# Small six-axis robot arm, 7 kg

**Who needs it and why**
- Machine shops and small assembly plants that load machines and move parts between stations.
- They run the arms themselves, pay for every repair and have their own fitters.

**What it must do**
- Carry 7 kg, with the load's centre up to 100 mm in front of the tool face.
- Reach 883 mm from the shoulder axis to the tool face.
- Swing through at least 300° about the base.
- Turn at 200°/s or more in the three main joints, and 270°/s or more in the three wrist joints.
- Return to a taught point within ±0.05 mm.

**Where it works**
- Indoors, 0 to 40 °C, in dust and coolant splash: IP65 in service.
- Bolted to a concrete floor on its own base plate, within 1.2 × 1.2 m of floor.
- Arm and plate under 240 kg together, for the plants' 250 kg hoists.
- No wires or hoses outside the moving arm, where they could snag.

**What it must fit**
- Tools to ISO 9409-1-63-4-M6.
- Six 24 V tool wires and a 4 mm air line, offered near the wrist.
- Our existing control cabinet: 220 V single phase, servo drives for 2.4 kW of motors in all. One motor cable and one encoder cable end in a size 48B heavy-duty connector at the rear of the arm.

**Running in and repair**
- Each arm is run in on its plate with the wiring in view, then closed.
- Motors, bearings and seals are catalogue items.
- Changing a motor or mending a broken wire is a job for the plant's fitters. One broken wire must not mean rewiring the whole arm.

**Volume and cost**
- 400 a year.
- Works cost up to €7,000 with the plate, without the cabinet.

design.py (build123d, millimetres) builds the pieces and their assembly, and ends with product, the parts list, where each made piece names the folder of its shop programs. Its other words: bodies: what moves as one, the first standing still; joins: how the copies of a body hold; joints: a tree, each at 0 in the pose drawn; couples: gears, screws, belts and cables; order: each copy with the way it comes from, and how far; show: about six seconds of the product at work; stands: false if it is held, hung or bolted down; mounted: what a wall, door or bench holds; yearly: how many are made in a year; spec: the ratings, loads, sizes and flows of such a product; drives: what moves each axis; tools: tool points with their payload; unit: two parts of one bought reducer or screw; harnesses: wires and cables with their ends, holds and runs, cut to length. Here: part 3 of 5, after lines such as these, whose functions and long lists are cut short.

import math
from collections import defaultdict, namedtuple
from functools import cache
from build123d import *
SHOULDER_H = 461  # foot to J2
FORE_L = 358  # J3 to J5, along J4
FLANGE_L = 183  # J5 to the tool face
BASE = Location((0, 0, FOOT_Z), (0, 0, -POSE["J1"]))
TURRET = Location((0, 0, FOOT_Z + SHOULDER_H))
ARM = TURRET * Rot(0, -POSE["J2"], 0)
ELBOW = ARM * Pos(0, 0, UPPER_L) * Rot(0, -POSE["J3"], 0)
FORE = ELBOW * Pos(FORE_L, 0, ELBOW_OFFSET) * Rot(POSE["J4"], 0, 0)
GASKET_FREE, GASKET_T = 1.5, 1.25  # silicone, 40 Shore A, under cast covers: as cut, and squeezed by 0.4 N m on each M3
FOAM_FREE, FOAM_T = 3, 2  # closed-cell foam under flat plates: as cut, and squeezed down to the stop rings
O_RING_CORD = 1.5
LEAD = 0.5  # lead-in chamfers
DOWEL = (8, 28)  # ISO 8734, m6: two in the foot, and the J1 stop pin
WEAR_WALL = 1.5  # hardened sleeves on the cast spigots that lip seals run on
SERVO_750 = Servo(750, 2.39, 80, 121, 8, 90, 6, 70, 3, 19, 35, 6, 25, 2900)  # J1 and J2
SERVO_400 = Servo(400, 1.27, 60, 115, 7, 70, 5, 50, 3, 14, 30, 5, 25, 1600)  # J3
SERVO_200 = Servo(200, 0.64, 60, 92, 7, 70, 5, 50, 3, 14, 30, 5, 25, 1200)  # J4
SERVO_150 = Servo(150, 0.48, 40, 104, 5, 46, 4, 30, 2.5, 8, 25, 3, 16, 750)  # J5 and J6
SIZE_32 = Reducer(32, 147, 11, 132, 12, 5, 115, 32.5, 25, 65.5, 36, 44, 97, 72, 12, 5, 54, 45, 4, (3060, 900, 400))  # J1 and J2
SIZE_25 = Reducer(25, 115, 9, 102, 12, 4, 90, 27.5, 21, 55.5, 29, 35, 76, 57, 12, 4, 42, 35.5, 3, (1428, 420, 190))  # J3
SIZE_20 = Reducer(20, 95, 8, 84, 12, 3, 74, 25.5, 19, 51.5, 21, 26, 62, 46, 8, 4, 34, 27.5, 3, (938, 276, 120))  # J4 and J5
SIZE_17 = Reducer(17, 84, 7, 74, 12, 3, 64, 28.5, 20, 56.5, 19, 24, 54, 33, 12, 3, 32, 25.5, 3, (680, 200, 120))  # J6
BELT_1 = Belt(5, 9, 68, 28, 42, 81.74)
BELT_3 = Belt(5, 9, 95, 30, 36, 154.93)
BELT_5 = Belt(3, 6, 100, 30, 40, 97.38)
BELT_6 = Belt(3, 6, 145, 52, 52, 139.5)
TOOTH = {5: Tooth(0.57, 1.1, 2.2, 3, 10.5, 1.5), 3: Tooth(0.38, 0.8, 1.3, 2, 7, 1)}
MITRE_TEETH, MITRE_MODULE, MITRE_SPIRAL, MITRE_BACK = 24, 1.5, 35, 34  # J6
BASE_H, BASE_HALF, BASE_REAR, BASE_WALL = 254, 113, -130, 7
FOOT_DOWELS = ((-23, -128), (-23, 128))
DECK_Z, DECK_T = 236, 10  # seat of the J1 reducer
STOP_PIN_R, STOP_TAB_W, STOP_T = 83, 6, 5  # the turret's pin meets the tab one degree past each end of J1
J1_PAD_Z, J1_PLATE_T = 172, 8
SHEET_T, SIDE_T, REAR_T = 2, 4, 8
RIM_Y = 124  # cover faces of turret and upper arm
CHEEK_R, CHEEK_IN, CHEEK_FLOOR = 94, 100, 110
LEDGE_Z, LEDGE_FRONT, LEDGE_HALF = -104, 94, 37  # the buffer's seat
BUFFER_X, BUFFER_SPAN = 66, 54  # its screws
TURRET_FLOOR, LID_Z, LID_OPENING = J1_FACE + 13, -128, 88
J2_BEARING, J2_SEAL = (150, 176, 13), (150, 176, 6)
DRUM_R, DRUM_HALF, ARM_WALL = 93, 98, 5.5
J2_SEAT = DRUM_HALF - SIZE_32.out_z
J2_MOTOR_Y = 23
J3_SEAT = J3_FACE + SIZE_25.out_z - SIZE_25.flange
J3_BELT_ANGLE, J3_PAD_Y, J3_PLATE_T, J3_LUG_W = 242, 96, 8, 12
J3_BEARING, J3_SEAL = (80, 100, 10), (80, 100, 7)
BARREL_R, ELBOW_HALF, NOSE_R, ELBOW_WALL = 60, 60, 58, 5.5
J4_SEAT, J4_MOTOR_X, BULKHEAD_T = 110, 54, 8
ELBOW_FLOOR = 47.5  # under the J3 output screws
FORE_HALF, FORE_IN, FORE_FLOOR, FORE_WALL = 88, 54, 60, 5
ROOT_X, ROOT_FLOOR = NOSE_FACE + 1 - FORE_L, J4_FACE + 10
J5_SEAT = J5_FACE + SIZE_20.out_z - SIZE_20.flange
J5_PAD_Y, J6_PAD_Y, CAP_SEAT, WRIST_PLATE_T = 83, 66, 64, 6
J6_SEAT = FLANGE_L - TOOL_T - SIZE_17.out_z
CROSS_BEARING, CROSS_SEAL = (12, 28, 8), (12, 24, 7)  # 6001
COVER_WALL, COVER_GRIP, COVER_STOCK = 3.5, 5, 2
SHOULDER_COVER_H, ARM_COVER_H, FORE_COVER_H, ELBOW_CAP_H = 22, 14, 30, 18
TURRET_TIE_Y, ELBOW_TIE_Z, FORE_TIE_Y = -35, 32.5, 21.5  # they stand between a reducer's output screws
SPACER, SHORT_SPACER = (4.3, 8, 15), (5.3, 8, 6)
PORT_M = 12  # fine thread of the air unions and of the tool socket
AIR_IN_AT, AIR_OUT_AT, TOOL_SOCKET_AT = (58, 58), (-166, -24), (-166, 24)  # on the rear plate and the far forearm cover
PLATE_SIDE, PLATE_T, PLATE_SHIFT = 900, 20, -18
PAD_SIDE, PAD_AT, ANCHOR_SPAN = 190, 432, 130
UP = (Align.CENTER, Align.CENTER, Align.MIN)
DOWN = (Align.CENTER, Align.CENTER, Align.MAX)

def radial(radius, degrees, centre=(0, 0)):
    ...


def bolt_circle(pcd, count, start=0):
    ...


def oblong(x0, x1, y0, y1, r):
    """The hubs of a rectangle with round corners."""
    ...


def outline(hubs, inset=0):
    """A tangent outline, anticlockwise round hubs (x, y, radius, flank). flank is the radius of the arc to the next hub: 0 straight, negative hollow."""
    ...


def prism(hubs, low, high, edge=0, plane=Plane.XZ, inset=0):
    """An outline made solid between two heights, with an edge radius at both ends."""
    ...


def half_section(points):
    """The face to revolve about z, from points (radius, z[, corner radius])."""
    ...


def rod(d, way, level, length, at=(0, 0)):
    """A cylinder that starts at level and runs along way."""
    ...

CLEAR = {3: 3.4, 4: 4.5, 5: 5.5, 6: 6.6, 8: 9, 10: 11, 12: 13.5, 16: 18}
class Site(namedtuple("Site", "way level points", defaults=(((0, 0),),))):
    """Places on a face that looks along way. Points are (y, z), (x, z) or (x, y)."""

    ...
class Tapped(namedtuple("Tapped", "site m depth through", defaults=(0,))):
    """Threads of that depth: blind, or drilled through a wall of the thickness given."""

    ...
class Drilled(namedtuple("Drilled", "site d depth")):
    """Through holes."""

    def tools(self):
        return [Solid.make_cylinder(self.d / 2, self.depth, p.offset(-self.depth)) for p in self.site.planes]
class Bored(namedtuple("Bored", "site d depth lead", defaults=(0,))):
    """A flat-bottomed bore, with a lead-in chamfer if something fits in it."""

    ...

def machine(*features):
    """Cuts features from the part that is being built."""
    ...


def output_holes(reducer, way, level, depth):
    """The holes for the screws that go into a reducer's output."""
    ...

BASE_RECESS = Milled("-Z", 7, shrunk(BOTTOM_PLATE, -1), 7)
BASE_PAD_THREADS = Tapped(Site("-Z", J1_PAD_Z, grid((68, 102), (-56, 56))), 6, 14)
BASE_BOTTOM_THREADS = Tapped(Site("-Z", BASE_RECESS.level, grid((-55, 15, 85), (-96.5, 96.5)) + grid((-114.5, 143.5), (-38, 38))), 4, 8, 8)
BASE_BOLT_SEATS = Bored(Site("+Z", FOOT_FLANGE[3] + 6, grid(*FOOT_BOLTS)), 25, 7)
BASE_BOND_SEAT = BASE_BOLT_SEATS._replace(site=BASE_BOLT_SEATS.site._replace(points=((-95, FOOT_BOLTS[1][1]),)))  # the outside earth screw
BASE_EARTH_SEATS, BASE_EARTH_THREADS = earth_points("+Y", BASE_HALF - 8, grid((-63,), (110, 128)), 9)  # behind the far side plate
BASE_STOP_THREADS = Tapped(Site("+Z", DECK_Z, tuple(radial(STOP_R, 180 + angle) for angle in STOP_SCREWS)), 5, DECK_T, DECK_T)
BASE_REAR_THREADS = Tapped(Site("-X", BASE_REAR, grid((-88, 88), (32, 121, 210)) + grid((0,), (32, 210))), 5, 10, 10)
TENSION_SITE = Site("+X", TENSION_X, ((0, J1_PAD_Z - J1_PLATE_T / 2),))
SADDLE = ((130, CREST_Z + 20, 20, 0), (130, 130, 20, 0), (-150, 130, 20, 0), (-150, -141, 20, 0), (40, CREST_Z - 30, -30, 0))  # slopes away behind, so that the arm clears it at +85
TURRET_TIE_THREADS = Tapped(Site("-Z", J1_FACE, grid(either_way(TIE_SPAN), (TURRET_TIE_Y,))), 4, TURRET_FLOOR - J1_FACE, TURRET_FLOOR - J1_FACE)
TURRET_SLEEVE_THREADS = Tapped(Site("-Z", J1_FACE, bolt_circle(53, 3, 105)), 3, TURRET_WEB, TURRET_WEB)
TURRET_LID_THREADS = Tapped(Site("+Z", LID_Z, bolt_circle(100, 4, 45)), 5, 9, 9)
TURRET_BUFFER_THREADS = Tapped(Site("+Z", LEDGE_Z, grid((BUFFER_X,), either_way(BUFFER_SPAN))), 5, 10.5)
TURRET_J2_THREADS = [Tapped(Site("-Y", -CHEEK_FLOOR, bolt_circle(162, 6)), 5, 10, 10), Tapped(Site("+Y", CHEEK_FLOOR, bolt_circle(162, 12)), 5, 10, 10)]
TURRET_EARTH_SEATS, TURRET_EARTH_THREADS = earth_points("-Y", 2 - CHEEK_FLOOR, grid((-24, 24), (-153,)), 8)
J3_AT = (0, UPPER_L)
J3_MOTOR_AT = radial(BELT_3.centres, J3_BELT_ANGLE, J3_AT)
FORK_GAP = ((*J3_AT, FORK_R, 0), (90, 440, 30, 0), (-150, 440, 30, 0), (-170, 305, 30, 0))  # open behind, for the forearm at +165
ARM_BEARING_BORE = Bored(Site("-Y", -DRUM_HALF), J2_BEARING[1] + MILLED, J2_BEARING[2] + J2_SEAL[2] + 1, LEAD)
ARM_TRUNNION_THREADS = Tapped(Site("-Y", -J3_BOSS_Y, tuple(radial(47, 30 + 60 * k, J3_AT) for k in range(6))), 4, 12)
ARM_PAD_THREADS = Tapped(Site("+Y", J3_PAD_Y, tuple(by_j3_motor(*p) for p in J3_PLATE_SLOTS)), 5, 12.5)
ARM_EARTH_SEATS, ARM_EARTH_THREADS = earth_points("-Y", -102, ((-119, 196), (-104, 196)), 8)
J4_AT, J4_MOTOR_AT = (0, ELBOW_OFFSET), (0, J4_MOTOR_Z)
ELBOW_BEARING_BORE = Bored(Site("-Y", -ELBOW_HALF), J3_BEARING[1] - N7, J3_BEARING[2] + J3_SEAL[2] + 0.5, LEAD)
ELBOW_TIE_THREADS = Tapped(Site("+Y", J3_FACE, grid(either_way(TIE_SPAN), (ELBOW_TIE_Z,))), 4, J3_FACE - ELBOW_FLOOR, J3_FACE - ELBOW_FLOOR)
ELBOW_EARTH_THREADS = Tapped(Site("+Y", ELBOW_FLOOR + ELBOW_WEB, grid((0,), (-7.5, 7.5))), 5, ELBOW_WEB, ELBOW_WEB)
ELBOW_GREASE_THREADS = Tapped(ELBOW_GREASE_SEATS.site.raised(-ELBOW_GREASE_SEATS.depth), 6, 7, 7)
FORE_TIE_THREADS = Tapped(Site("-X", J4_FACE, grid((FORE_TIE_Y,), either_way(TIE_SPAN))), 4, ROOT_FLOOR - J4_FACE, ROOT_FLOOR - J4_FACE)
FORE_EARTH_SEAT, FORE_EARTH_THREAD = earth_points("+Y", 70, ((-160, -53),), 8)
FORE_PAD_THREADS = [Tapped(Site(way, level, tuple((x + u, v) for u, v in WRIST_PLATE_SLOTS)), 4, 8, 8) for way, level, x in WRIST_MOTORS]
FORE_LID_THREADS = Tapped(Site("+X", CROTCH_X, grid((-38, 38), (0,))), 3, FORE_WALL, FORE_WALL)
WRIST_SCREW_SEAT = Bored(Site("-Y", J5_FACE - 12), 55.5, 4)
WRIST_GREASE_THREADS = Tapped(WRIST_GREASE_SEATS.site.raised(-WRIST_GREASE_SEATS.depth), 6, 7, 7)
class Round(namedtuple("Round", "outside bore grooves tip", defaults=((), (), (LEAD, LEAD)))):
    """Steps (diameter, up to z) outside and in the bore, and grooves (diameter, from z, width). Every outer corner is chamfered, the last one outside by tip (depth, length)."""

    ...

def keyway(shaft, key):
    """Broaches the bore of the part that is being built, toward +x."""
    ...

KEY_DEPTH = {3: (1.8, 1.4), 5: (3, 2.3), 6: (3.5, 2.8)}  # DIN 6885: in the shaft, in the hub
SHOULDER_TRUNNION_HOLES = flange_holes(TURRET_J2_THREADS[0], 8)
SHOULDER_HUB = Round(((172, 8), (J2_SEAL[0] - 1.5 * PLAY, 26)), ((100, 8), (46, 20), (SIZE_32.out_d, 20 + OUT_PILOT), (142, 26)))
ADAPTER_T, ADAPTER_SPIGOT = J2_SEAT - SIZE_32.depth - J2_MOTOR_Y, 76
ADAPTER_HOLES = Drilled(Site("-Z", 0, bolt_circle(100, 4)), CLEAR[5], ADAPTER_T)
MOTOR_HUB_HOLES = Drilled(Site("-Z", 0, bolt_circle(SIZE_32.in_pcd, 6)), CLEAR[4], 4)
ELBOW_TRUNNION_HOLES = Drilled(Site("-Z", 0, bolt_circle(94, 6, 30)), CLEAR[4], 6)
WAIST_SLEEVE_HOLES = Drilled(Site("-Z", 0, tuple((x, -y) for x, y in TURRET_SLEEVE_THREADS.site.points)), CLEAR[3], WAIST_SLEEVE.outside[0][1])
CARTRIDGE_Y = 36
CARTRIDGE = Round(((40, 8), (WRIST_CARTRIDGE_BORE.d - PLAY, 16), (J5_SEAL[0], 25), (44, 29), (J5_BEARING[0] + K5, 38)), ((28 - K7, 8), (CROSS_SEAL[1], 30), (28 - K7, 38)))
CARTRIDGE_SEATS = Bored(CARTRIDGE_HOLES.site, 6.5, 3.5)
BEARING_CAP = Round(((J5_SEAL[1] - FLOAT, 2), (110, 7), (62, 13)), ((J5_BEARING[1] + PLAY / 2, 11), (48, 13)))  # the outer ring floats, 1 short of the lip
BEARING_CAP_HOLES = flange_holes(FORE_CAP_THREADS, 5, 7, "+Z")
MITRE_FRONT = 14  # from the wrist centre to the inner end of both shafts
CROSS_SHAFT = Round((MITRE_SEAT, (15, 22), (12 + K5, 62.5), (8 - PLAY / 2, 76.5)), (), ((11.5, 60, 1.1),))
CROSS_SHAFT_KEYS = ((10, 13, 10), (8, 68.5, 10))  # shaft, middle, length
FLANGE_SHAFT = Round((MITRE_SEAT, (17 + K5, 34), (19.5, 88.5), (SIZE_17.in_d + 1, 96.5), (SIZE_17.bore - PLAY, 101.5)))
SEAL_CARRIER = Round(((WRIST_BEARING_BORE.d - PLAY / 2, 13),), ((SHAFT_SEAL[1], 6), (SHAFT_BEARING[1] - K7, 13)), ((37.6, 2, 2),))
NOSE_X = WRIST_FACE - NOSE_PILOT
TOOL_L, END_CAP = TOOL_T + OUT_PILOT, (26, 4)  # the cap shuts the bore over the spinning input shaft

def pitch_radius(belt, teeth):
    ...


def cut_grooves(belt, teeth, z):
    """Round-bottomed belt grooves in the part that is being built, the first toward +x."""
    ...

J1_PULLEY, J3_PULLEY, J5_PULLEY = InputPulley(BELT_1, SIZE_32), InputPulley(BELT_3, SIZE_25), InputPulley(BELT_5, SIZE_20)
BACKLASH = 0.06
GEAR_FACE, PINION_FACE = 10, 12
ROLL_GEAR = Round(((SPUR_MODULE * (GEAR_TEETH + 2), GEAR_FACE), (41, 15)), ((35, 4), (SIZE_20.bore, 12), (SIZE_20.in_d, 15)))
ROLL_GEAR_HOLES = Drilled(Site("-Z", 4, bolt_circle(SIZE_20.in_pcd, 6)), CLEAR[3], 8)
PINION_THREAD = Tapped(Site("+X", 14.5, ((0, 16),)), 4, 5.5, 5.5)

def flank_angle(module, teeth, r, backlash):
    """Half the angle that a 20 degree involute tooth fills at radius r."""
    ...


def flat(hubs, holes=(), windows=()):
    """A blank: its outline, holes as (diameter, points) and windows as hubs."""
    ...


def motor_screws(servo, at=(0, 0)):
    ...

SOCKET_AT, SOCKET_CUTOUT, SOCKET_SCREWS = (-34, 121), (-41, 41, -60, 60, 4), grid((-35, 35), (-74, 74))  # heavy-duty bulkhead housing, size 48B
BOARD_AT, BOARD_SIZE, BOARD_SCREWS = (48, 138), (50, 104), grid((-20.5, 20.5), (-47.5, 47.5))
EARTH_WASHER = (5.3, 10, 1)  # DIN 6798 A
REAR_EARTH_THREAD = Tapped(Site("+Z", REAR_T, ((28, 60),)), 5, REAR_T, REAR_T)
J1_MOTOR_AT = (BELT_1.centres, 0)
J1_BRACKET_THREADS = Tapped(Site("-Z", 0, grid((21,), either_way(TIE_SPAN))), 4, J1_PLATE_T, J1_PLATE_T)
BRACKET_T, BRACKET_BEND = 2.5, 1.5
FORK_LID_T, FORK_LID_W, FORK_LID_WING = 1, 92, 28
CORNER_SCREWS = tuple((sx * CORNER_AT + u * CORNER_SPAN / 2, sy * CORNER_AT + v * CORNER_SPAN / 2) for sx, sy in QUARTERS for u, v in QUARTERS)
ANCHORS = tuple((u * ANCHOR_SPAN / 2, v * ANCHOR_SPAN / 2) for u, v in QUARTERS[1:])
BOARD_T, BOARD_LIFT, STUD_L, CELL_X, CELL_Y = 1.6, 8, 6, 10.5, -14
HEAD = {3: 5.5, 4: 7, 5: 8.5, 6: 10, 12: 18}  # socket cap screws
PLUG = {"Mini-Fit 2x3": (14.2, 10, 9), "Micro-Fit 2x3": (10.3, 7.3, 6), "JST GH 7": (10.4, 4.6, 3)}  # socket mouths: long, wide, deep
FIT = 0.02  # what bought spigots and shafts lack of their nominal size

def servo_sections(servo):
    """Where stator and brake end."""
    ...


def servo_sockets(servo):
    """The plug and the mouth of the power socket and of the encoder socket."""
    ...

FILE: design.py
def servo_body(servo, top, bottom, shrink=0):
    """The eight-sided barrel, whose cut corners let a driver reach the flange screws."""
    with BuildPart() as barrel:
        with BuildSketch(Plane.XY.offset(bottom)) as section:
            Rectangle(servo.frame - shrink, servo.frame - shrink)
            across = servo.pcd - HEAD[servo.screw] - 1.5 - shrink
            Rectangle(across, across, rotation=45, mode=Mode.INTERSECT)
            fillet(section.vertices(), servo.frame / 10)
        extrude(amount=top - bottom)
        chamfer(barrel.faces().sort_by(Axis.Z)[0].edges(), 0.6 + shrink / 2)
    return barrel.solid()


def cut_sockets(servo):
    for plug, mouth in servo_sockets(servo):
        with Locations(mouth):
            Box(*PLUG[plug], align=DOWN, mode=Mode.SUBTRACT)


def make_servo_stator(servo):
    end = servo_sections(servo)[0]
    with BuildPart() as stator:
        with BuildSketch():
            RectangleRounded(servo.frame, servo.frame, servo.frame / 10)
            with Locations(*motor_screws(servo)):
                Circle(CLEAR[servo.screw] / 2, mode=Mode.SUBTRACT)
        extrude(amount=-servo.flange)
        add(servo_body(servo, -servo.flange, end))
        Cylinder((servo.pilot - FIT) / 2, servo.pilot_h, align=UP)
        with Locations((0, 0, -servo.flange)):
            Cylinder(servo.frame / 4 + 0.5, -end - 2 * servo.flange, align=DOWN, mode=Mode.SUBTRACT)
        Hole(servo.shaft / 2 + 0.03)
        if servo.frame == 80:  # terminal box
            with Locations((45, 0, -24)):
                Box(12, 38, 22)
            cut_sockets(servo)
    return stator.part


def make_servo_brake(servo):
    top, bottom = servo_sections(servo)
    with BuildPart() as brake:
        add(servo_body(servo, top, bottom))
        with Locations((0, 0, top)):  # room of the friction disc
            Cylinder(0.33 * servo.frame, 5, align=DOWN, mode=Mode.SUBTRACT)
        Hole(servo.shaft / 2 + 1)
    return brake.part


def make_servo_encoder(servo):
    top = servo_sections(servo)[1]
    with BuildPart() as encoder:
        add(servo_body(servo, top, -servo.length, 1))
        with Locations((0, 0, top)):  # room of the code disc
            Cylinder(0.36 * servo.frame, 11, align=DOWN, mode=Mode.SUBTRACT)
        if servo.frame < 80:
            cut_sockets(servo)
    return encoder.part


def make_servo_rotor(servo):
    stator_end, brake_end = servo_sections(servo)
    with BuildPart() as rotor:
        with Locations((0, 0, servo.shaft_l)):
            Cylinder((servo.shaft - FIT) / 2, servo.shaft_l - brake_end + 6, align=DOWN)
            if servo.frame == 40:
                Hole(1.5, 7)
        # magnets, brake disc and code disc
        for z, r, h in ((-servo.flange - 0.3, 0.25, -stator_end - 2 * servo.flange - 0.6), (stator_end - 1, 0.31, 3), (brake_end - 5, 0.28, 1)):
            with Locations((0, 0, z)):
                Cylinder(r * servo.frame, h, align=DOWN)
        with Locations(Plane.YZ.offset(servo.shaft / 2 - KEY_DEPTH[servo.key][0]) * Pos(0, servo.shaft_l - 1 - servo.key_l / 2)):
            add(parallel_key(servo.key, servo.key_l))
    return rotor.part


def parallel_key(width, length):
    """DIN 6885 A, lying along y."""
    return prism(((0, (width - length) / 2, width / 2, 0), (0, (length - width) / 2, width / 2, 0)), 0, width, plane=Plane.XY)


# ================================================================ bought: strain wave reducers (flange seat on z = 0, output up)
def reducer_threads(reducer):
    """In the output, in the input end and in the back of the housing."""
    return (Tapped(Site("+Z", reducer.out_z, bolt_circle(reducer.out_pcd, reducer.out_count)), reducer.out_screw, 2 * reducer.out_screw + 1),
            Tapped(Site("-Z", reducer.in_z, bolt_circle(reducer.in_pcd, 6)), reducer.in_screw, 5),
            Tapped(Site("-Z", -reducer.depth, ADAPTER_HOLES.site.points if reducer is SIZE_32 else ()), 5, 10))


def plain_threads(threads):
    return Drilled(threads.site, threads.m, threads.depth)


def reducer_face(reducer):
    """Where the input shaft's shoulder bears: size 32 has a recess for a motor adapter."""
    return -reducer.depth + (6.5 if reducer is SIZE_32 else 0)


def make_reducer_housing(reducer):
    """Circular spline, input cover and the outer race of the crossed roller bearing."""
    with BuildPart() as housing:
        Round(((reducer.body - FIT, reducer.depth), (reducer.od, reducer.depth + reducer.flange), (reducer.body - FIT, reducer.depth + reducer.out_z - 3))).turn()
        add(Pos(0, 0, -reducer.depth) * housing.part, mode=Mode.REPLACE)
        machine(Drilled(Site("-Z", 0, bolt_circle(reducer.pcd, reducer.count, 15)), CLEAR[reducer.screw], reducer.flange), plain_threads(reducer_threads(reducer)[2]))
        with Locations((0, 0, 2)):
            Cylinder(reducer.out_d / 2 + 0.05, reducer.out_z, align=UP, mode=Mode.SUBTRACT)
            Cylinder(1.27 * reducer.size + 0.3, reducer.depth - 7, align=DOWN, mode=Mode.SUBTRACT)
        Hole(reducer.shaft / 2 + 0.05)
        if reducer is SIZE_32:
            machine(Bored(Site("-Z", -reducer.depth), ADAPTER_SPIGOT, reducer.depth + reducer_face(reducer), 1))
    return housing.part


def make_reducer_output(reducer):
    """Output ring with the flexspline."""
    pitch = 1.27 * reducer.size
    with BuildPart() as output:
        with Locations((0, 0, 2.3)):
            Cylinder((reducer.out_d - FIT) / 2, reducer.out_z - 2.3, align=UP)
            chamfer(output.edges().filter_by(GeomType.CIRCLE), LEAD)
            Cylinder(pitch, reducer.depth - 7.7, align=DOWN)
            Cylinder(pitch - 1, reducer.depth, align=DOWN, mode=Mode.SUBTRACT)
        Hole(reducer.shaft / 2 + 0.3)
        machine(plain_threads(reducer_threads(reducer)[0]))
    return output.part


def make_reducer_input(reducer):
    """Hollow input shaft with the wave generator."""
    with BuildPart() as shaft:
        with Locations((0, 0, reducer.in_z)):
            Cylinder((reducer.in_d - FIT) / 2, reducer_face(reducer) - 0.2 - reducer.in_z, align=UP)
            chamfer(shaft.edges().sort_by(Axis.Z)[0], LEAD)
            Cylinder(reducer.shaft / 2, reducer.length, align=UP)
        with Locations((0, 0, 9.2 - reducer.depth)):
            Cylinder(1.27 * reducer.size - 1.3, 0.35 * reducer.size, align=UP)
        Hole(reducer.bore / 2)
        machine(plain_threads(reducer_threads(reducer)[1]), Bored(Site("-Z", reducer.in_z), reducer.bore, 2, LEAD))
    return shaft.part


# ================================================================ bought: belts, motor pulleys, mitre gears
def belt_lean(belt):
    return math.asin((pitch_radius(belt, belt.driven) - pitch_radius(belt, belt.driver)) / belt.centres)


def belt_point(belt, s, h):
    """The point s along the loop, clockwise from the top of the driven pulley, and h outside the pitch line."""
    r1, r2, a = pitch_radius(belt, belt.driven), pitch_radius(belt, belt.driver), belt_lean(belt)
    run, wrap = belt.centres * math.cos(a), r2 * (math.pi - 2 * a)
    if s < run:
        return (r1 + h) * math.sin(a) + s * math.cos(a), (r1 + h) * math.cos(a) - s * math.sin(a)
    if s < run + wrap:
        return radial(r2 + h, 90 - math.degrees(a + (s - run) / r2), (belt.centres, 0))
    if s < 2 * run + wrap:
        x, y = belt_point(belt, 2 * run + wrap - s, h)
        return x, -y
    return radial(r1 + h, math.degrees(a - (s - 2 * run - wrap) / r1) - 90)


def belt_phases(belt):
    """The angles at which a groove of the driven pulley and of the motor's takes a tooth."""
    a = belt_lean(belt)
    return (90 - math.degrees(a + belt.pitch / 2 / pitch_radius(belt, belt.driven)),
            90 - math.degrees(a + (belt.pitch / 2 - belt.centres * math.cos(a)) % belt.pitch / pitch_radius(belt, belt.driver)))


def make_belt(belt):
    """Round the driven pulley at the origin and the motor's on +x; its middle on z = 0."""
    tooth = TOOTH[belt.pitch]
    shape = [(u * tooth.width, -tooth.land - 0.03 - h * tooth.depth) for u, h in ((-0.46, 0), (-0.22, 0.85), (0.22, 0.85), (0.46, 0))]
    inside = [belt_point(belt, (k + 0.5) * belt.pitch + u, h) for k in range(belt.teeth) for u, h in shape]
    back = outline(((0, 0, pitch_radius(belt, belt.driven), 0), (belt.centres, 0, pitch_radius(belt, belt.driver), 0)), -tooth.back)
    with BuildPart() as loop:
        extrude(Pos(0, 0, -belt.width / 2) * Face(back, [Wire.make_polygon(inside)]), belt.width, dir=(0, 0, 1))
    return loop.part


class MotorPulley(namedtuple("MotorPulley", "belt servo")):
    """Flanged, with a keyed hub on z = 0 and a set screw over the key."""

    @property
    def hub(self):
        return 8 if self.belt.pitch == 5 else 5.5

    @property
    def middle(self):
        return self.hub + TOOTH[self.belt.pitch].flange + TOOTH[self.belt.pitch].face / 2

    @property
    def thread(self):
        return Tapped(Site("+X", self.servo.shaft / 2 + 8, ((0, self.hub / 2),)), 4 if self.belt.pitch == 5 else 3, 8 - KEY_DEPTH[self.servo.key][1])

    def finished(self):
        tooth = TOOTH[self.belt.pitch]
        tips = pitch_radius(self.belt, self.belt.driver) - tooth.land
        with BuildPart() as pulley:
            Cylinder(self.thread.site.level, self.hub, align=UP)
            with Locations((0, 0, self.middle)):
                Cylinder(tips, tooth.face)
            cut_grooves(self.belt, self.belt.driver, self.hub + tooth.flange)
            with Locations((0, 0, self.hub), (0, 0, self.middle + tooth.face / 2)):
                Cylinder(round(tips) + 3.5, tooth.flange, align=UP)
            with BuildSketch(pulley.faces().sort_by(Axis.Z)[-1]):  # dished inside the rolled-on flange
                Circle(tips - 3)
                Circle(self.servo.shaft / 2 + 5, mode=Mode.SUBTRACT)
            extrude(amount=-1.5, mode=Mode.SUBTRACT)
            Hole(self.servo.shaft / 2)
            keyway(self.servo.shaft, self.servo.key)
            machine(plain_threads(self.thread), Bored(Site("-Z", 0), self.servo.shaft, 2, LEAD))
        return pulley.part


DRIVER_1, DRIVER_3, DRIVER_5, DRIVER_6 = MotorPulley(BELT_1, SERVO_750), MotorPulley(BELT_3, SERVO_400), MotorPulley(BELT_5, SERVO_150), MotorPulley(BELT_6, SERVO_150)
MITRE_THREAD = Tapped(Site("+X", 12, ((0, MITRE_BACK - 5),)), 4, 5.6)


def make_mitre_gear(hand):
    """Spiral teeth of the right hand (1) or the left (-1). The apex of its pitch cone at the origin, the hub toward +z, a tooth's heel toward +x."""
    cone, face = MITRE_MODULE * MITRE_TEETH / math.sqrt(2), 7.5
    small = 1 - face / cone
    back = Plane((0, 0, cone * math.sqrt(2)), x_dir=(1, 0, -1), z_dir=(1, 0, 1))
    radii = [cone + h * MITRE_MODULE for h in (-1.5, -0.5, 0.25, 1)]
    flank = [radial(r, flank_angle(MITRE_MODULE, 2 * cone / MITRE_MODULE, r, 2 * BACKLASH)) for r in radii]
    heel = [back.from_local_coords(p) for p in flank + [(x, -y) for x, y in flank[::-1]]]
    root, rim = (back.from_local_coords((cone - h * MITRE_MODULE, 0, 0.2)) for h in (1.25, 4))
    with BuildPart() as gear:
        revolve(half_section(((5, MITRE_FRONT), (0.95 * small * root.X - 0.5, MITRE_FRONT), (0.95 * small * root.X, 0.95 * small * root.Z), (root.X, root.Z), (rim.X, rim.Z),
                              (12, rim.Z), (12, MITRE_BACK), (5.5, MITRE_BACK), (5, MITRE_BACK - 0.5))), Axis.Z)
        twist = hand * math.degrees(math.sqrt(2) * math.tan(math.radians(MITRE_SPIRAL)) * math.log(small))
        tooth = Solid.make_loft([Rot(0, 0, twist * k / 3) * Wire.make_polygon([p * small ** (k / 3) for p in heel]) for k in range(4)], True)
        with PolarLocations(0, MITRE_TEETH):
            add(tooth)
        keyway(10, 3)
        machine(plain_threads(MITRE_THREAD._replace(depth=7)))
    return gear.part


# ================================================================ bought: bearings and seals (on z = 0)
SEAL_GRIP = 0.2  # what a rubber-covered seal has over its bore

def make_bearing_ring(size, outer):
    bore, od, width = size
    pitch, ball = (bore + od) / 4, min(od - bore, 2.2 * width) / 8
    r0, r1 = (pitch + 0.6 * ball, od / 2) if outer else (bore / 2, pitch - 0.6 * ball)
    with BuildPart() as ring:
        with BuildSketch(Plane.XZ) as section:
            with Locations(((r0 + r1) / 2, width / 2)):
                Rectangle(r1 - r0, width)
            chamfer(section.vertices().group_by(Axis.X)[-outer], 0.4)
            with Locations((pitch, width / 2)):
                Circle(ball - 0.15 if outer else ball + 0.03, mode=Mode.SUBTRACT)
        revolve(axis=Axis.Z)
        if outer:  # the balls stay with the outer ring
            with Locations((0, 0, width / 2)), PolarLocations(pitch, min(int(1.7 * pitch / ball), 30), 5):
                Sphere(ball, rotation=(0, 0, 180))
    return ring.part


def make_shaft_seal(size):
    """Air side on z = 0; the lip is drawn as it sits on the shaft."""
    r, h, w = size[0] / 2, (size[1] + SEAL_GRIP - size[0]) / 2, size[2]
    section = ((0.93, 0), (1, 0.1), (1, 0.9), (0.93, 1), (0.72, 1), (0.72, 0.28), (0.3, 0.28), (0.24, 0.5), (0.34, 0.62), (0.3, 0.92), (0.16, 0.92), (0, 0.72), (0.12, 0.28), (0.13, 0))
    with BuildPart() as seal:
        revolve(half_section([(r + a * h, b * w) for a, b in section]), Axis.Z)
    return seal.part


def make_wear_sleeve(seal, length):
    """Its lead-in for the lip on z = 0."""
    r = seal[0] / 2
    with BuildPart() as sleeve:
        revolve(half_section(((r - WEAR_WALL, 0), (r - LEAD, 0), (r, 2 * LEAD), (r, length), (r - WEAR_WALL, length))), Axis.Z)
    return sleeve.part


def make_o_ring(bore):
    with BuildPart() as ring:
        Torus((bore + O_RING_CORD) / 2, O_RING_CORD / 2)
    return ring.part


def make_end_cap():
    """A steel cup in a rubber skin, its closed side on z = 0."""
    with BuildPart() as cap:
        Round(((END_CAP[0] + SEAL_GRIP, END_CAP[1]),)).turn()
        machine(Bored(Site("+Z", END_CAP[1]), END_CAP[0] - 4, END_CAP[1] - 1.5))
    return cap.part


def make_circlip():
    """DIN 471 12 x 1."""
    with BuildPart() as ring:
        with BuildSketch():
            with Locations((0, 0.36)):
                Circle(7.2)
            with Locations((-3.3, -6.6), (3.3, -6.6)):
                Circle(1.7)
                Circle(0.85, mode=Mode.SUBTRACT)
            Circle(5.75, mode=Mode.SUBTRACT)
            Rectangle(3.3, 12, align=(Align.CENTER, Align.MAX), mode=Mode.SUBTRACT)
        extrude(amount=1)
    return ring.part


# ================================================================ bought: connector
SOCKET_H, HOOD_H, GLAND_H, GLANDS = 38, 96, 34, ((0, 34), (0, -12))
INSERT_X, INSERT_H = 19, 14


def make_bulkhead_socket():
    """Flange on z = 0, with its two inserts reaching through the plate and its locking lever closed."""
    with BuildPart() as socket:
        extrude(flat(oblong(-45, 45, -82, 82, 8), [(CLEAR[6], SOCKET_SCREWS)]), 5)
        with BuildSketch():
            RectangleRounded(88, 130, 8)
        extrude(amount=SOCKET_H)
        with Locations((-INSERT_X, 0, 0), (INSERT_X, 0, 0)):
            Box(34, 104, INSERT_H, align=DOWN)
        for side in (-1, 1):  # the lever's arms and pivots
            add(prism(((0, 24, 9, 0), (0, 52, 7, 0), (-82, 86, 7, 0), (-60, 44, 6, 0)), *sorted((side * 46, side * 49)), plane=Plane.YZ))
        add(rod(10, "+X", -47, 94, (0, 24)))
        add(rod(12, "+X", -47, 94, (-82, 86)))
    return socket.part


def make_hood():
    """Stands on z = 0, with a gland for the motor cable and one for the encoder cable."""
    with BuildPart() as hood:
        for z, width, length, shift in ((0, 90, 132, 0), (50, 88, 130, 0), (HOOD_H, 76, 104, 11)):
            with BuildSketch(Plane.XY.offset(z)), Locations((0, shift)):
                RectangleRounded(width, length, 12)
        loft(ruled=True)
        fillet(hood.faces().sort_by(Axis.Z)[-1].edges(), 6)
        with BuildSketch(Plane.XY.offset(HOOD_H)), Locations(*GLANDS):
            RegularPolygon(18, 6, major_radius=False)
        extrude(amount=18)
        with Locations(*[(x, y, HOOD_H + 18) for x, y in GLANDS]):
            Cone(17, 12, GLAND_H - 18, align=UP)
        Box(80, 120, 52, align=UP, mode=Mode.SUBTRACT)
    return hood.part


# Air union for 4 mm hose and M8 tool socket: thread length behind the collar, height before it, bore and its depth
UNION, TOOL_SOCKET = (17, 11, 4, 28), (11, 11, 8, 7)


def make_port(thread, height, bore, depth):
    """The face of its collar on z = 0."""
    with BuildPart() as port:
        with BuildSketch():
            RegularPolygon(8.5, 6, major_radius=False)
        extrude(amount=4)
        Cylinder(PORT_M / 2 - 0.75, height, align=UP)
        Cylinder(PORT_M / 2, thread, align=DOWN)
        chamfer([port.edges().sort_by(Axis.Z)[k] for k in (0, -1)], LEAD)
        machine(Bored(Site("+Z", height), bore, depth))
    return port.part


# ================================================================ bought: fasteners
HEX_KEY = {3: 2.5, 4: 3, 5: 4, 6: 5, 10: 6, 12: 10}


def make_screw(standard, m, length):
    """ISO 4762 cap, ISO 7380 button, ISO 10642 countersunk or ISO 4026 set screw."""
    r, top = m / 2, {"ISO4762": m, "ISO7380": 0.55 * m}.get(standard, 0)
    head = {"ISO4762": ((r, 0), (HEAD.get(m, 0) / 2, 0), (HEAD.get(m, 0) / 2, 0.9 * m), (0.45 * HEAD.get(m, 0), m)),
            "ISO7380": ((r, 0), (0.95 * m, 0), (0.95 * m, 0.08 * m), (0.7 * m, 0.42 * m, 0.6 * m), (0.4 * m, top)),
            "ISO10642": ((r, -0.62 * m), (1.12 * m, 0)), "ISO4026": ((r, 0),)}[standard]
    with BuildPart() as screw:
        revolve(half_section(((0, -length), (0.38 * m, -length), (r, 0.12 * m - length), *head, (0, top))), Axis.Z)
        with BuildSketch(Plane.XY.offset(top)):
            RegularPolygon({"ISO7380": 0.62 * m, "ISO4026": r}.get(standard, HEX_KEY[m]) / 2, 6, major_radius=False)
        extrude(amount=-m * (0.55 if standard == "ISO4762" else 0.35), mode=Mode.SUBTRACT)
    return screw.part


SEALING_RING = {5: (5.2, 9, 1), 6: (6.2, 10, 1)}  # DIN 7603 A, by thread
WASHER = {4: (4.3, 9, 0.8), 5: (5.3, 10, 1)}  # ISO 7089, by thread
BUFFER_WASHER = (5.3, 15, 1.2)  # DIN 9021


def make_washer(bore, od, thickness):
    with BuildPart() as washer:
        Cylinder(od / 2, thickness, align=UP)
        Hole(bore / 2)
    return washer.part


def make_anchor():
    """What stands above the floor."""
    with BuildPart() as stud:
        Cylinder(8, 46, align=UP)
        chamfer(stud.edges().sort_by(Axis.Z)[-1], 1.5)
    return stud.part


def make_nut(m, flats, height):
    r = flats / 2
    with BuildPart() as nut:
        with BuildSketch():
            RegularPolygon(r, 6, major_radius=False)
        extrude(amount=height)
        revolve(half_section(((m / 2, 0), (r - 0.5, 0), (r + 2.5, 1.7), (r + 2.5, height - 1.7), (r - 0.5, height), (m / 2, height))), Axis.Z, mode=Mode.INTERSECT)
    return nut.part


def make_dowel():
    with BuildPart() as pin:
        Round(((DOWEL[0] + 0.015, DOWEL[1]),)).turn()
    return pin.part


def make_standoff(m, height, stud):
    with BuildPart() as standoff:
        with BuildSketch():
            RegularPolygon(HEAD[m] / 2, 6, major_radius=False)
        extrude(amount=height)
        Cylinder(m / 2, stud, align=DOWN)
        with Locations((0, 0, height)):
            Hole(m / 2, 2 * m)
    return standoff.part


# ================================================================ layout
def at(frame, way, level, point=(0, 0), turn=0):
    """The place of a piece whose z axis looks along way of a link's frame."""
    return frame * Location(Site(way, level, (point,)).plane) * Rot(0, 0, turn)


def up(z):
    return Pos(0, 0, z)


def spot(place, x=0, y=0, z=0):
    return [round(v, 3) for v in (place * Pos(x, y, z)).position]


def heading(place, x=0, y=0, z=1):
    return [round(v, 6) for v in (place * Pos(x, y, z)).position - place.position]


# Where the parts of a reducer, of its motor and of the belt stage between them stand
Drive = namedtuple("Drive", "housing output input motor rotor belt pulley driver", defaults=(None,) * 3)


def belt_drive(pulley, driver, housing, output, toward, motor):
    """toward is the angle of the motor about the housing. Both pulleys are turned until their grooves take the belt's teeth."""
    belt = pulley.belt
    driven_phase, driver_phase = belt_phases(belt)
    foot = pulley.reducer.in_z - pulley.web
    loop = housing * Location((0, 0, foot + TOOTH[belt.pitch].face / 2), (0, 0, toward))
    flip = 0 if Vector(heading(motor)).dot(Vector(heading(housing))) > 0 else 180
    mesh = loop * Location((belt.centres, 0, 0), (0, 0, driver_phase)) * Rot(flip, 0, 0)
    shaft = housing * Rot(0, 0, toward + driven_phase)
    return Drive(housing, output, shaft, motor, mesh * up(-(motor.inverse() * loop).position.Z), loop, shaft * up(foot), mesh * up(-driver.middle))


PLATE = BASE * Pos(PLATE_SHIFT, 0, -PLATE_T)
PADS = [PLATE * Rot(0, 0, 90 * k) * Pos(PAD_AT, PAD_AT, -PLATE_T) for k in range(4)]
ANCHOR_PLACES = [pad * Pos(x, y) for pad in PADS for x, y in ANCHORS]
FOOT_SEATS = BASE_BOLT_SEATS.site.raised(-BASE_BOLT_SEATS.depth)
REAR = at(BASE, "+X", BASE_REAR - FOAM_T - REAR_T)
REAR_SEATS = BASE_REAR_THREADS.site.raised(FOAM_T + REAR_T)
SOCKET = at(REAR, "-Z", 0, SOCKET_AT, 180)
HOOD = SOCKET * up(SOCKET_H)
BOARD = at(REAR, "+Z", REAR_T + BOARD_LIFT, BOARD_AT)
BOTTOM = BASE * up(BASE_RECESS.level - FOAM_T - SHEET_T)
STOP_RINGS = [(threads, BASE * Location(plane)) for threads in (BASE_BOTTOM_THREADS, BASE_REAR_THREADS) for plane in threads.site.planes]

J1_PLATE = BASE * up(J1_PAD_Z - J1_PLATE_T)
J1 = belt_drive(J1_PULLEY, DRIVER_1, BASE * up(DECK_Z), TURRET * up(DECK_Z - SHOULDER_H), 0, at(J1_PLATE, "+Z", 0, J1_MOTOR_AT, -90))
BASE_BRACKET = at(J1_PLATE, "-Z", 0, (J1_BRACKET_THREADS.site.points[0][0], 0), 180)


def on_flank(frame, hubs, near):
    """The place of a pad on the straight flank of a cut-out, by the point (x, z)."""
    edge = min(outline(hubs).edges(), key=lambda e: e.distance_to(near))
    foot, ahead = edge.closest_points(near)[0], edge % 0
    return frame * Location(Plane((foot.X, 0, foot.Y), x_dir=(ahead.X, 0, ahead.Y), z_dir=(-ahead.Y, 0, ahead.X)))


def places(*seats):
    """Every point of the seats, each a frame and a site in it."""
    return [frame * Location(plane) for frame, site in seats for plane in site.planes]


def other_end(threads):
    """Where threads that pass through a wall come out."""
    site = threads.site.raised(-threads.through)
    return site._replace(way=("-" if site.way[0] == "+" else "+") + site.way[1])


J1_FLOOR = TURRET * up(TURRET_FLOOR)
TURRET_BRACKET = at(J1_FLOOR, "+Z", SHORT_SPACER[2], (0, TURRET_TIE_Y), -90)
BUFFER = TURRET * Pos(BUFFER_X, 0, LEDGE_Z)
STOP_PADS = on_flank(TURRET, SADDLE, (-81, -136)), on_flank(ARM, FORK_GAP, (-96, 254))
DOWELS = [*[at(BASE, "+Z", -PLATE_T, point) for point in FOOT_DOWELS], at(TURRET, "+Z", DECK_Z + 1 - SHOULDER_H, (STOP_PIN_R, 0))]

FLANGE_Y = CHEEK_FLOOR + SHOULDER_TRUNNION_HOLES.depth  # outer face of trunnion and hub
J2_HOUSING, J2_MOTOR = (at(ARM, "+Y", y, turn=-120) for y in (J2_SEAT, J2_MOTOR_Y))
J2 = Drive(J2_HOUSING, at(TURRET, "+Y", J2_SEAT), J2_HOUSING, J2_MOTOR, J2_MOTOR)
J2_HUB = J2.input * up(SIZE_32.in_z - MOTOR_HUB_HOLES.depth)

J3_BACK, J5_BACK = J3_SEAT + SIZE_25.flange, J5_SEAT + SIZE_20.flange
J3 = belt_drive(J3_PULLEY, DRIVER_3, at(ARM, "-Y", J3_BACK, J3_AT), at(ELBOW, "-Y", J3_BACK), J3_BELT_ANGLE, at(ARM, "+Y", J3_PAD_Y, J3_MOTOR_AT, -J3_BELT_ANGLE))
J3_TRUNNION_SEATS = ARM_TRUNNION_THREADS.site.raised(ELBOW_TRUNNION_HOLES.depth)
ARM_BRACKET = at(ARM, "-Y", J3_TRUNNION_SEATS.level - SPACER[2], J3_AT)
J3_FLOOR = at(ELBOW, "-Y", ELBOW_FLOOR)
TIE_STRIP = at(J3_FLOOR, "+Z", SPACER[2], (0, ELBOW_TIE_Z), 180)

J4_HOUSING, J4_MOTOR = at(ELBOW, "+X", J4_SEAT, J4_AT), at(ELBOW, "+X", J4_MOTOR_X, J4_MOTOR_AT)
J4 = Drive(J4_HOUSING, at(FORE, "+X", J4_SEAT - FORE_L), J4_HOUSING, J4_MOTOR, J4_MOTOR)
GEAR_X = J4_SEAT + SIZE_20.in_z - ROLL_GEAR.bore[1][1]
GEAR, PINION = at(ELBOW, "+X", GEAR_X, J4_AT), at(ELBOW, "-X", GEAR_X + (GEAR_FACE + PINION_FACE) / 2, J4_MOTOR_AT)
J4_FLOOR = at(FORE, "+X", ROOT_FLOOR)
FORE_BRACKET = at(J4_FLOOR, "+Z", SHORT_SPACER[2], (FORE_TIE_Y, 0))

J5_HOUSING = at(FORE, "-Y", J5_BACK)
J5 = belt_drive(J5_PULLEY, DRIVER_5, J5_HOUSING, J5_HOUSING, 180, at(FORE, "+Y", J5_PAD_Y, (-BELT_5.centres, 0)))

CROSS_PULLEY_Y = -MITRE_FRONT - CROSS_SHAFT.outside[2][1]
CROSS_PHASE, J6_PHASE = (180 + phase for phase in belt_phases(BELT_6))
CROSS = at(FORE, "-Y", 0, turn=CROSS_PHASE)  # the two mitre gears, each from the wrist centre
ALONG = at(FORE, "+X", 0, turn=180 / MITRE_TEETH - CROSS_PHASE)
J6_HOUSING = at(FORE, "+X", J6_SEAT)
J6_MOTOR = at(FORE, "-Y", -J6_PAD_Y, (-BELT_6.centres, 0))
J6 = Drive(J6_HOUSING, J6_HOUSING, ALONG * up(J6_SEAT), J6_MOTOR, J6_MOTOR * Rot(0, 0, J6_PHASE), at(FORE, "-Y", CROSS_PULLEY_Y - DRIVER_6.middle, turn=180),
           CROSS * up(-CROSS_PULLEY_Y), at(FORE, "-Y", CROSS_PULLEY_Y, (-BELT_6.centres, 0), J6_PHASE))
END_WASHER, END_WASHER_Z = (3.2, 14, 1.5), 2 * DRIVER_6.middle - DRIVER_6.hub
WRIST_CARTRIDGE, WRIST_CAP = at(FORE, "-Y", -CARTRIDGE_Y), at(FORE, "-Y", BEARING_CAP.outside[0][1] - CAP_SEAT)
CARRIER = at(FORE, "+X", MITRE_FRONT + FLANGE_SHAFT.outside[1][1] - SEAL_CARRIER.length)
NOSE, TOOL = at(FORE, "+X", NOSE_X), at(FORE, "+X", FLANGE_L - TOOL_L)
KEYS = [shaft * up(MITRE_FRONT) * Location(Plane.YZ.offset(d / 2 - KEY_DEPTH[3][0])) * Pos(0, z) for shaft, (d, z, _) in zip((CROSS, CROSS, ALONG), CROSS_SHAFT_KEYS * 2)]

BEARINGS = {"J2": at(ARM, "+Y", ARM_BEARING_BORE.depth - DRUM_HALF - J2_BEARING[2]), "J3": at(ELBOW, "+Y", ELBOW_BEARING_BORE.depth - ELBOW_HALF - J3_BEARING[2]),
            "J5": WRIST_CARTRIDGE * up(CARTRIDGE.outside[3][1]), "J6": CARRIER * up(SEAL_CARRIER.bore[0][1])}
CROSS_BEARINGS = WRIST_CARTRIDGE, WRIST_CARTRIDGE * up(CARTRIDGE.length - CROSS_BEARING[2])
FAR_SHOULDER, FAR_ARM, FAR_FORE = at(TURRET, "+Y", RIM_Y + GASKET_T, turn=180), at(ARM, "+Y", RIM_Y + GASKET_T), at(FORE, "+Y", FORE_HALF + GASKET_T)
# The covers over the wiring wait behind and beside the base until the arm is run in
SIDES_ASIDE = [at(PLATE, "+Z", PLATE_T, (x, -375)) for x in (-310, -142)]
LAID_ASIDE = {"shoulder": at(PLATE, "+Z", PLATE_T, (-350, 100), 60), "arm": at(PLATE, "+Z", PLATE_T, (-530, 280), 255), "elbow": at(PLATE, "+Z", PLATE_T, (0, -265))}
LAID_ASIDE["forearm"] = at(LAID_ASIDE["arm"], "+Z", ARM_COVER_H, (-14, 300), 65)
UNIONS = at(REAR, "-Z", 0, AIR_IN_AT), at(FAR_FORE, "+Z", FORE_COVER_H, AIR_OUT_AT)
OUTLET = at(FAR_FORE, "+Z", FORE_COVER_H, TOOL_SOCKET_AT)
PORT_NUTS = [at(port, "-Z", -wall) for port, wall in zip((*UNIONS, OUTLET), (REAR_T, COVER_WALL, COVER_WALL))]

# Washers, rings and spacers: for each piece its seats, as a frame and a site in it
SEATS = {
    "Earth lock washer": {"rear plate": (REAR, REAR_EARTH_THREAD.site), "base": (BASE, BASE_EARTH_THREADS.site), "foot": (BASE, BASE_BOND_SEAT.site.raised(-BASE_BOND_SEAT.depth)),
                          "turret": (TURRET, TURRET_EARTH_THREADS.site), "upper arm": (ARM, ARM_EARTH_THREADS.site),
                          "elbow": (ELBOW, other_end(ELBOW_EARTH_THREADS)), "forearm": (FORE, FORE_EARTH_THREAD.site)},
    "Sealing ring M6": {"elbow": (ELBOW, ELBOW_GREASE_THREADS.site), "wrist": (FORE, WRIST_GREASE_THREADS.site)},
    "Washer M4": {axis: (FORE, threads.site.raised(WRIST_PLATE_T)) for axis, threads in zip(("J6", "J5"), FORE_PAD_THREADS)},
    "Washer M5": {"stop": (BASE, BASE_STOP_THREADS.site.raised(STOP_T)), "J3": (ARM, ARM_PAD_THREADS.site.raised(J3_PLATE_T))},
    "Buffer washer": {"buffer": (TURRET, TURRET_BUFFER_THREADS.site.raised(SHORT_SPACER[2]))},
    "Spacer": {"trunnion": (ARM, J3_TRUNNION_SEATS.only(2, 3)), "elbow": (ELBOW, other_end(ELBOW_TIE_THREADS))},
    "Short spacer": {"buffer": (TURRET, TURRET_BUFFER_THREADS.site), "turret": (TURRET, other_end(TURRET_TIE_THREADS)), "forearm": (FORE, other_end(FORE_TIE_THREADS))},
}

# ================================================================ screws and the order of assembly
CAP_HEAD, BUTTON, SUNK, SET = "ISO4762", "ISO7380", "ISO10642", "ISO4026"
SCREW_NAME = {CAP_HEAD: "Cap screw", BUTTON: "Button screw", SUNK: "Countersunk screw", SET: "Set screw"}
SCREWS, SCREWS_OF = defaultdict(list), defaultdict(list)  # places by size; names of screws and of what lies under them, by body
EARTH_SCREWS = {}  # names by seat


def put(place, way, *copies, travel=350):
    """A step: the copies come from that way of a frame."""
    return {"put": list(copies), "from": heading(at(place, way, 0)), "travel": travel}


def weave(place, copy, *moves):
    """A step with several moves, listed from the copy's place outward."""
    return {"put": [copy], "path": [heading(place, *move) for move in moves]}


def screws(body, size, place, site, travel=200):
    """A step: a screw with its head on each point of a site."""
    first = len(SCREWS[size])
    SCREWS[size] += [place * Location(plane) for plane in site.planes]
    names = [f"{SCREW_NAME[size[0]]} M{size[1]}x{size[2]}-{k + 1}" for k in range(first, len(SCREWS[size]))]
    SCREWS_OF[body] += names
    return put(place, site.way, *names, travel=travel)


def flange_screws(body, reducer, length, place, from_input=False):
    site = Site("-Z", 0) if from_input else Site("+Z", reducer.flange)
    return screws(body, (CAP_HEAD, reducer.screw, length), place, site._replace(points=bolt_circle(reducer.pcd, reducer.count, 15)))


def output_screws(body, reducer, length, floor):
    return screws(body, (CAP_HEAD, reducer.out_screw, length), floor, output_holes(reducer, "+Z", 0, 0).site)


def rings(body, piece, seat):
    """A step: the washers, rings or spacers of one seat."""
    frame, site = SEATS[piece][seat]
    owners = [name for name, (_, other) in SEATS[piece].items() for _ in other.points]
    names = [f"{piece}-{k}" for k, owner in enumerate(owners, 1) if owner == seat]
    SCREWS_OF[body] += names
    return put(frame, site.way, *names)


def screws_on(body, size, piece, seat, thickness):
    """Steps: the washers of one seat, and a screw through each."""
    frame, site = SEATS[piece][seat]
    return [rings(body, piece, seat), screws(body, size, frame, site.raised(thickness))]


def earth_screws(body, seat=None):
    steps = screws_on(body, (BUTTON, 5, 8), "Earth lock washer", seat or body, EARTH_WASHER[2])
    EARTH_SCREWS[seat or body] = steps[1]["put"]
    return steps


def grease_plugs(body):
    return screws_on(body, (BUTTON, 6, 8), "Sealing ring M6", body, SEALING_RING[6][2])


def tie_bracket_steps(body, spacer, height, length, bracket):
    """Steps: a tie bracket on its spacers, over the heads of a reducer's output screws."""
    frame, site = SEATS[spacer][body]
    return [rings(body, spacer, body), bracket, screws(body, (CAP_HEAD, 4, length), frame, site.raised(height + BRACKET_T))]


def set_screw(body, place, thread, shaft, key):
    """Its tip bears on the key."""
    length = 5 if thread.m == 4 else 6
    return screws(body, (SET, thread.m, length), place, thread.site._replace(level=shaft / 2 - KEY_DEPTH[key][0] + key + length))


MOTORS = {"J1": (SERVO_750, 1), "J2": (SERVO_750, 2), "J3": (SERVO_400, 1), "J4": (SERVO_200, 1), "J5": (SERVO_150, 1), "J6": (SERVO_150, 2)}
REDUCERS = {"J1": SIZE_32, "J2": SIZE_32, "J3": SIZE_25, "J4": SIZE_20, "J5": SIZE_20, "J6": SIZE_17}


def motor(axis, *parts):
    servo, number = MOTORS[axis]
    return [f"{part} {servo.watts} W-{number}" for part in parts or ("Stator", "Brake", "Encoder", "Rotor")]


def motor_case(axis):
    return motor(axis)[:3]


def reducer_unit(axis):
    return [f"{axis} reducer {part}-1" for part in ("housing", "output", "input")]


def bearing(name, number=1):
    return [f"{name} {ring} ring-{number}" for ring in ("outer", "inner")]


def reducer_group(axis, drive, pulley, length):
    return {"group": f"{axis} reducer", "steps": [
        {"put": reducer_unit(axis)},
        put(drive.pulley, "-Z", f"{axis} pulley-1"),
        screws(f"{axis} input", (CAP_HEAD, pulley.reducer.in_screw, length), drive.pulley, pulley.holes.site)]}


def motor_screw_step(axis, body, drive, length):
    servo = MOTORS[axis][0]
    return screws(body, (CAP_HEAD, servo.screw, length), drive.motor, Site("-Z", -servo.flange, motor_screws(servo)))


def motor_group(axis, body, drive, driver, plate_copy, length, pulley_copy, *more):
    return {"group": f"{axis} motor", "steps": [
        {"put": [plate_copy]},
        put(drive.motor, "-Z", *motor(axis)),
        motor_screw_step(axis, body, drive, length),
        put(drive.driver, "+Z", pulley_copy),
        set_screw(f"{axis} rotor", drive.driver, driver.thread, driver.servo.shaft, driver.servo.key), *more]}


def end_washer(body, pulley, number):
    return [put(pulley, "+Z", f"End washer-{number}"), screws(body, (CAP_HEAD, 3, 6), pulley, Site("+Z", END_WASHER_Z + END_WASHER[2]))]


def stop_rings(threads):
    return put(BASE, threads.site.way, *[f"Stop ring-{k}" for k, (under, _) in enumerate(STOP_RINGS, 1) if under is threads])


def cover_steps(body, place, cover, gasket_copy, cover_copy):
    return [put(place, "+Z", gasket_copy), put(place, "+Z", cover_copy), screws(body, (CAP_HEAD, 3, 12), place, cover.holes.site)]


# Every screw but the grease plugs and the earth screws gets medium threadlocker, which also seals threads that pass through a wall.
# Both lids, the hub, the trunnions, the J5 output, the cartridge and the nose are bedded in liquid sealant, which is no piece
ORDER = [
    # run-in plate
    {"put": [f"Floor pad-{k + 1}" for k in range(len(PADS))]},
    *[put(PLATE, "+Z", *[f"{name}-{k + 1}" for k in range(len(ANCHOR_PLACES))]) for name in ("Anchor", "Anchor washer", "Anchor nut")],
    put(PLATE, "+Z", "Stand plate-1"),
    screws("base", (SUNK, 10, 35), PLATE, Site("+Z", PLATE_T, CORNER_SCREWS)),
    put(PLATE, "+Z", "Dowel pin-1", "Dowel pin-2"),
    # J1
    reducer_group("J1", J1, J1_PULLEY, 16),
    motor_group("J1", "base", J1, DRIVER_1, "J1 motor plate-1", 16, "J1 motor pulley-1",
                put(BASE, "-Z", "Angle bracket-1"), screws("base", (CAP_HEAD, 4, 10), J1_PLATE, J1_BRACKET_THREADS.site.raised(BRACKET_T))),
    {"group": "base", "steps": [
        {"put": ["Base-1"]},
        put(BASE, "+Z", "@J1 reducer"),
        flange_screws("base", SIZE_32, 20, J1.housing),
        put(BASE, "+Z", "Stop segment-1"),
        *screws_on("base", (BUTTON, 5, 16), "Washer M5", "stop", WASHER[5][2]),
        put(BASE, "+Z", "J1 seal-1"),
        put(BASE, "-Z", "@J1 motor"),
        {"put": ["J1 belt-1"], "in_place": "wound"},  # endless: slipped over the pulleys while the motor is slid in
        put(BASE, "+X", "Sealing ring M5-1"),
        screws("base", (CAP_HEAD, 5, 35), BASE, TENSION_SITE.raised(SEALING_RING[5][2])),
        screws("base", (CAP_HEAD, 6, 20), BASE, BASE_PAD_THREADS.site.raised(J1_PLATE_T)),
        put(BASE, "-Z", "Bottom gasket-1"),
        stop_rings(BASE_BOTTOM_THREADS),
        put(BASE, "-Z", "Bottom plate-1"),
        screws("base", (BUTTON, 4, 10), BASE, BASE_BOTTOM_THREADS.site.raised(FOAM_T + SHEET_T))]},
    put(BASE, "+Z", "@base"),
    put(BASE, "+Z", *[f"Foot washer-{k + 1}" for k in range(4)]),
    screws("base", (CAP_HEAD, 12, 35), BASE, FOOT_SEATS.raised(2.5)),
    *earth_screws("base", "foot"),
    *earth_screws("base"),
    {"group": "turret", "steps": [{"put": ["Turret-1"]}, put(TURRET, "-Z", "J1 wear sleeve-1"), put(TURRET, "-Z", "Dowel pin-3"), put(STOP_PADS[0], "+Z", "Stop pad-1")]},
    put(TURRET, "+Z", "@turret"),
    put(TURRET, "+Z", "Waist sleeve-1"),
    screws("turret", (CAP_HEAD, 3, 12), TURRET, other_end(TURRET_SLEEVE_THREADS).raised(WAIST_SLEEVE_HOLES.depth)),
    output_screws("turret", SIZE_32, 20, J1_FLOOR),
    *tie_bracket_steps("turret", "Short spacer", SHORT_SPACER[2], 16, weave(TURRET, "Step bracket-1", (0, 0, 8), (0, 48, 0), (0, 0, 350))),
    *earth_screws("turret"),  # the body harness is now drawn through J1 and tied, and hangs out of the near cheek
    put(TURRET, "+Z", "Turret lid-1"),
    screws("turret", (BUTTON, 5, 10), TURRET, TURRET_LID_THREADS.site.raised(SHEET_T)),
    put(TURRET, "+Z", "Buffer-1"),
    rings("turret", "Short spacer", "buffer"),
    *screws_on("turret", (CAP_HEAD, 5, 16), "Buffer washer", "buffer", BUFFER_WASHER[2]),
    # J2
    {"group": "adapter", "steps": [{"put": ["Motor adapter-1"]}, put(J2.motor, "+Z", "J2 O-ring-1")]},
    {"group": "J2 drive", "steps": [
        {"put": reducer_unit("J2")},
        put(J2_HUB, "-Z", "Motor hub-1"),
        screws("J2 input", (BUTTON, 4, 8), J2_HUB, MOTOR_HUB_HOLES.site),
        put(J2.motor, "-Z", "@adapter"),
        screws("upper arm", (CAP_HEAD, 5, 25), J2.motor, ADAPTER_HOLES.site),
        put(J2.motor, "-Z", *motor("J2")),
        motor_screw_step("J2", "upper arm", J2, 20)]},
    {"group": "upper arm", "steps": [
        {"put": ["Upper arm-1"]},
        put(ARM, "+Y", "@J2 drive"),
        flange_screws("upper arm", SIZE_32, 20, J2.housing),
        put(ARM, "-Y", *bearing("J2 bearing")),
        put(ARM, "-Y", "J2 seal-1"),
        put(ARM, "+Y", "J2 seal-2"),
        put(STOP_PADS[1], "+Z", "Stop pad-2")]},
    put(ARM, "+Z", "@upper arm"),
    put(TURRET, "+Y", "Shoulder hub-1"),
    output_screws("turret", SIZE_32, 20, at(TURRET, "+Y", FLANGE_Y - SHOULDER_HUB.bore[0][1])),
    screws("turret", (CAP_HEAD, 5, 16), TURRET, TURRET_J2_THREADS[1].site._replace(level=FLANGE_Y)),
    put(TURRET, "-Y", "Shoulder trunnion-1"),
    screws("turret", (CAP_HEAD, 5, 16), TURRET, TURRET_J2_THREADS[0].site.without(4, 5)._replace(level=-FLANGE_Y)),
    put(TURRET, "-Y", "Shoulder bracket-1"),
    screws("turret", (CAP_HEAD, 5, 16), TURRET, TURRET_J2_THREADS[0].site.only(4, 5)._replace(level=-FLANGE_Y - SHEET_T)),
    # J3, with the gearing of J4 in the elbow
    {"group": "J4 reducer", "steps": [
        {"put": reducer_unit("J4")},
        put(GEAR, "-Z", "Roll gear-1"),
        screws("J4 input", (CAP_HEAD, 3, 12), GEAR, ROLL_GEAR_HOLES.site)]},
    {"group": "elbow", "steps": [
        {"put": ["Elbow-1"]},
        put(ELBOW, "+X", "Sleeve seal-1"),
        put(ELBOW, "+X", "@J4 reducer"),
        flange_screws("elbow", SIZE_20, 16, J4.housing),
        put(ELBOW, "+X", "J4 seal-1"),
        *grease_plugs("elbow"),
        put(ELBOW, "-Y", *bearing("J3 bearing")),
        put(ELBOW, "-Y", "J3 seal-1")]},
    put(ARM, "+Z", "@elbow"),
    reducer_group("J3", J3, J3_PULLEY, 16),
    put(ARM, "+Y", "@J3 reducer"),
    flange_screws("upper arm", SIZE_25, 16, J3.housing, True),
    output_screws("elbow", SIZE_25, 16, J3_FLOOR),

    *tie_bracket_steps("elbow", "Spacer", SPACER[2], 25, put(ELBOW, "-X", "Tie strip-1")),
    *earth_screws("elbow"),
    put(ARM, "-Y", "Elbow trunnion-1"),
    screws("upper arm", (CAP_HEAD, 4, 16), ARM, J3_TRUNNION_SEATS.without(2, 3)),
    rings("upper arm", "Spacer", "trunnion"),
    put(ARM, "-Y", "Elbow bracket-1"),
    screws("upper arm", (CAP_HEAD, 4, 30), ARM, J3_TRUNNION_SEATS.only(2, 3).raised(SPACER[2] + SHEET_T)),
    motor_group("J3", "upper arm", J3, DRIVER_3, "J3 motor plate-1", 14, "J3 motor pulley-1"),
    put(ARM, "+Y", "@J3 motor"),
    {"put": ["J3 belt-1"], "in_place": "wound"},  # endless: slipped over the pulleys while the motor is slid in
    *screws_on("upper arm", (CAP_HEAD, 5, 20), "Washer M5", "J3", WASHER[5][2]),
    *earth_screws("upper arm"),
    # J4
    {"group": "forearm", "steps": [{"put": ["Forearm-1"]}, put(FORE, "-X", "J4 wear sleeve-1"), put(FORE, "+X", "Roll sleeve-1", travel=400)]},
    put(FORE, "+X", "@forearm"),
    output_screws("forearm", SIZE_20, 16, J4_FLOOR),
    *tie_bracket_steps("forearm", "Short spacer", SHORT_SPACER[2], 16, weave(FORE, "Step bracket-2", (40, 0, 0), (0, 200, 0))),
    *earth_screws("forearm"),  # the forearm harness is now drawn through J3 and J4 and tied, while the elbow is empty
    {"group": "J4 motor", "steps": [
        {"put": motor("J4")},
        put(J4.motor, "+Z", "Roll pinion-1"),
        set_screw("J4 rotor", PINION, PINION_THREAD, SERVO_200.shaft, SERVO_200.key)]},
    put(ELBOW, "-X", "J4 O-ring-1"),
    put(ELBOW, "-X", "@J4 motor"),
    motor_screw_step("J4", "elbow", J4, 14),
    put(FORE, "+X", "Fork lid-1"),
    screws("forearm", (BUTTON, 3, 6), FORE, FORE_LID_THREADS.site.raised(FORK_LID_T)),
    # J5
    put(FORE, "+X", "Wrist-1"),
    *grease_plugs("wrist"),
    reducer_group("J5", J5, J5_PULLEY, 12),
    put(FORE, "+Y", "@J5 reducer"),
    flange_screws("forearm", SIZE_20, 14, J5.housing, True),
    output_screws("wrist", SIZE_20, 16, at(FORE, "-Y", WRIST_SCREW_SEAT.site.level + WRIST_SCREW_SEAT.depth)),
    {"group": "cross shaft", "steps": [{"put": ["Cross shaft-1"]}, put(CROSS, "+Z", *bearing("Cross bearing", 1))]},
    {"group": "cartridge", "steps": [
        {"put": ["Bevel cartridge-1"]},
        put(CROSS, "-Z", "@cross shaft"),  # pressed by a sleeve on the outer ring, while the gear is still off
        put(CROSS, "+Z", "Cross seal-1"),  # over a thin sleeve that covers the shaft's step and the circlip's groove
        put(CROSS, "+Z", *bearing("Cross bearing", 2)),  # pressed on both rings at once, with shaft and cartridge on a stepped anvil
        put(CROSS, "+Z", "Circlip-1"),
        put(CROSS, "-Z", "Mitre shim-1"),
        put(CROSS, "+X", "Key-1"),
        put(CROSS, "-Z", "Left mitre gear-1"),
        set_screw("cross shaft", CROSS, MITRE_THREAD, 10, 3)]},
    put(FORE, "-Y", "@cartridge"),
    screws("wrist", (CAP_HEAD, 3, 12), WRIST_CARTRIDGE, CARTRIDGE_SEATS.site.raised(-CARTRIDGE_SEATS.depth)),
    put(FORE, "-Y", "J5 seal-1"),
    put(FORE, "-Y", *bearing("J5 bearing")),
    put(FORE, "-Y", "Bearing cap-1"),
    screws("forearm", (CAP_HEAD, 4, 10), WRIST_CAP, BEARING_CAP_HOLES.site),
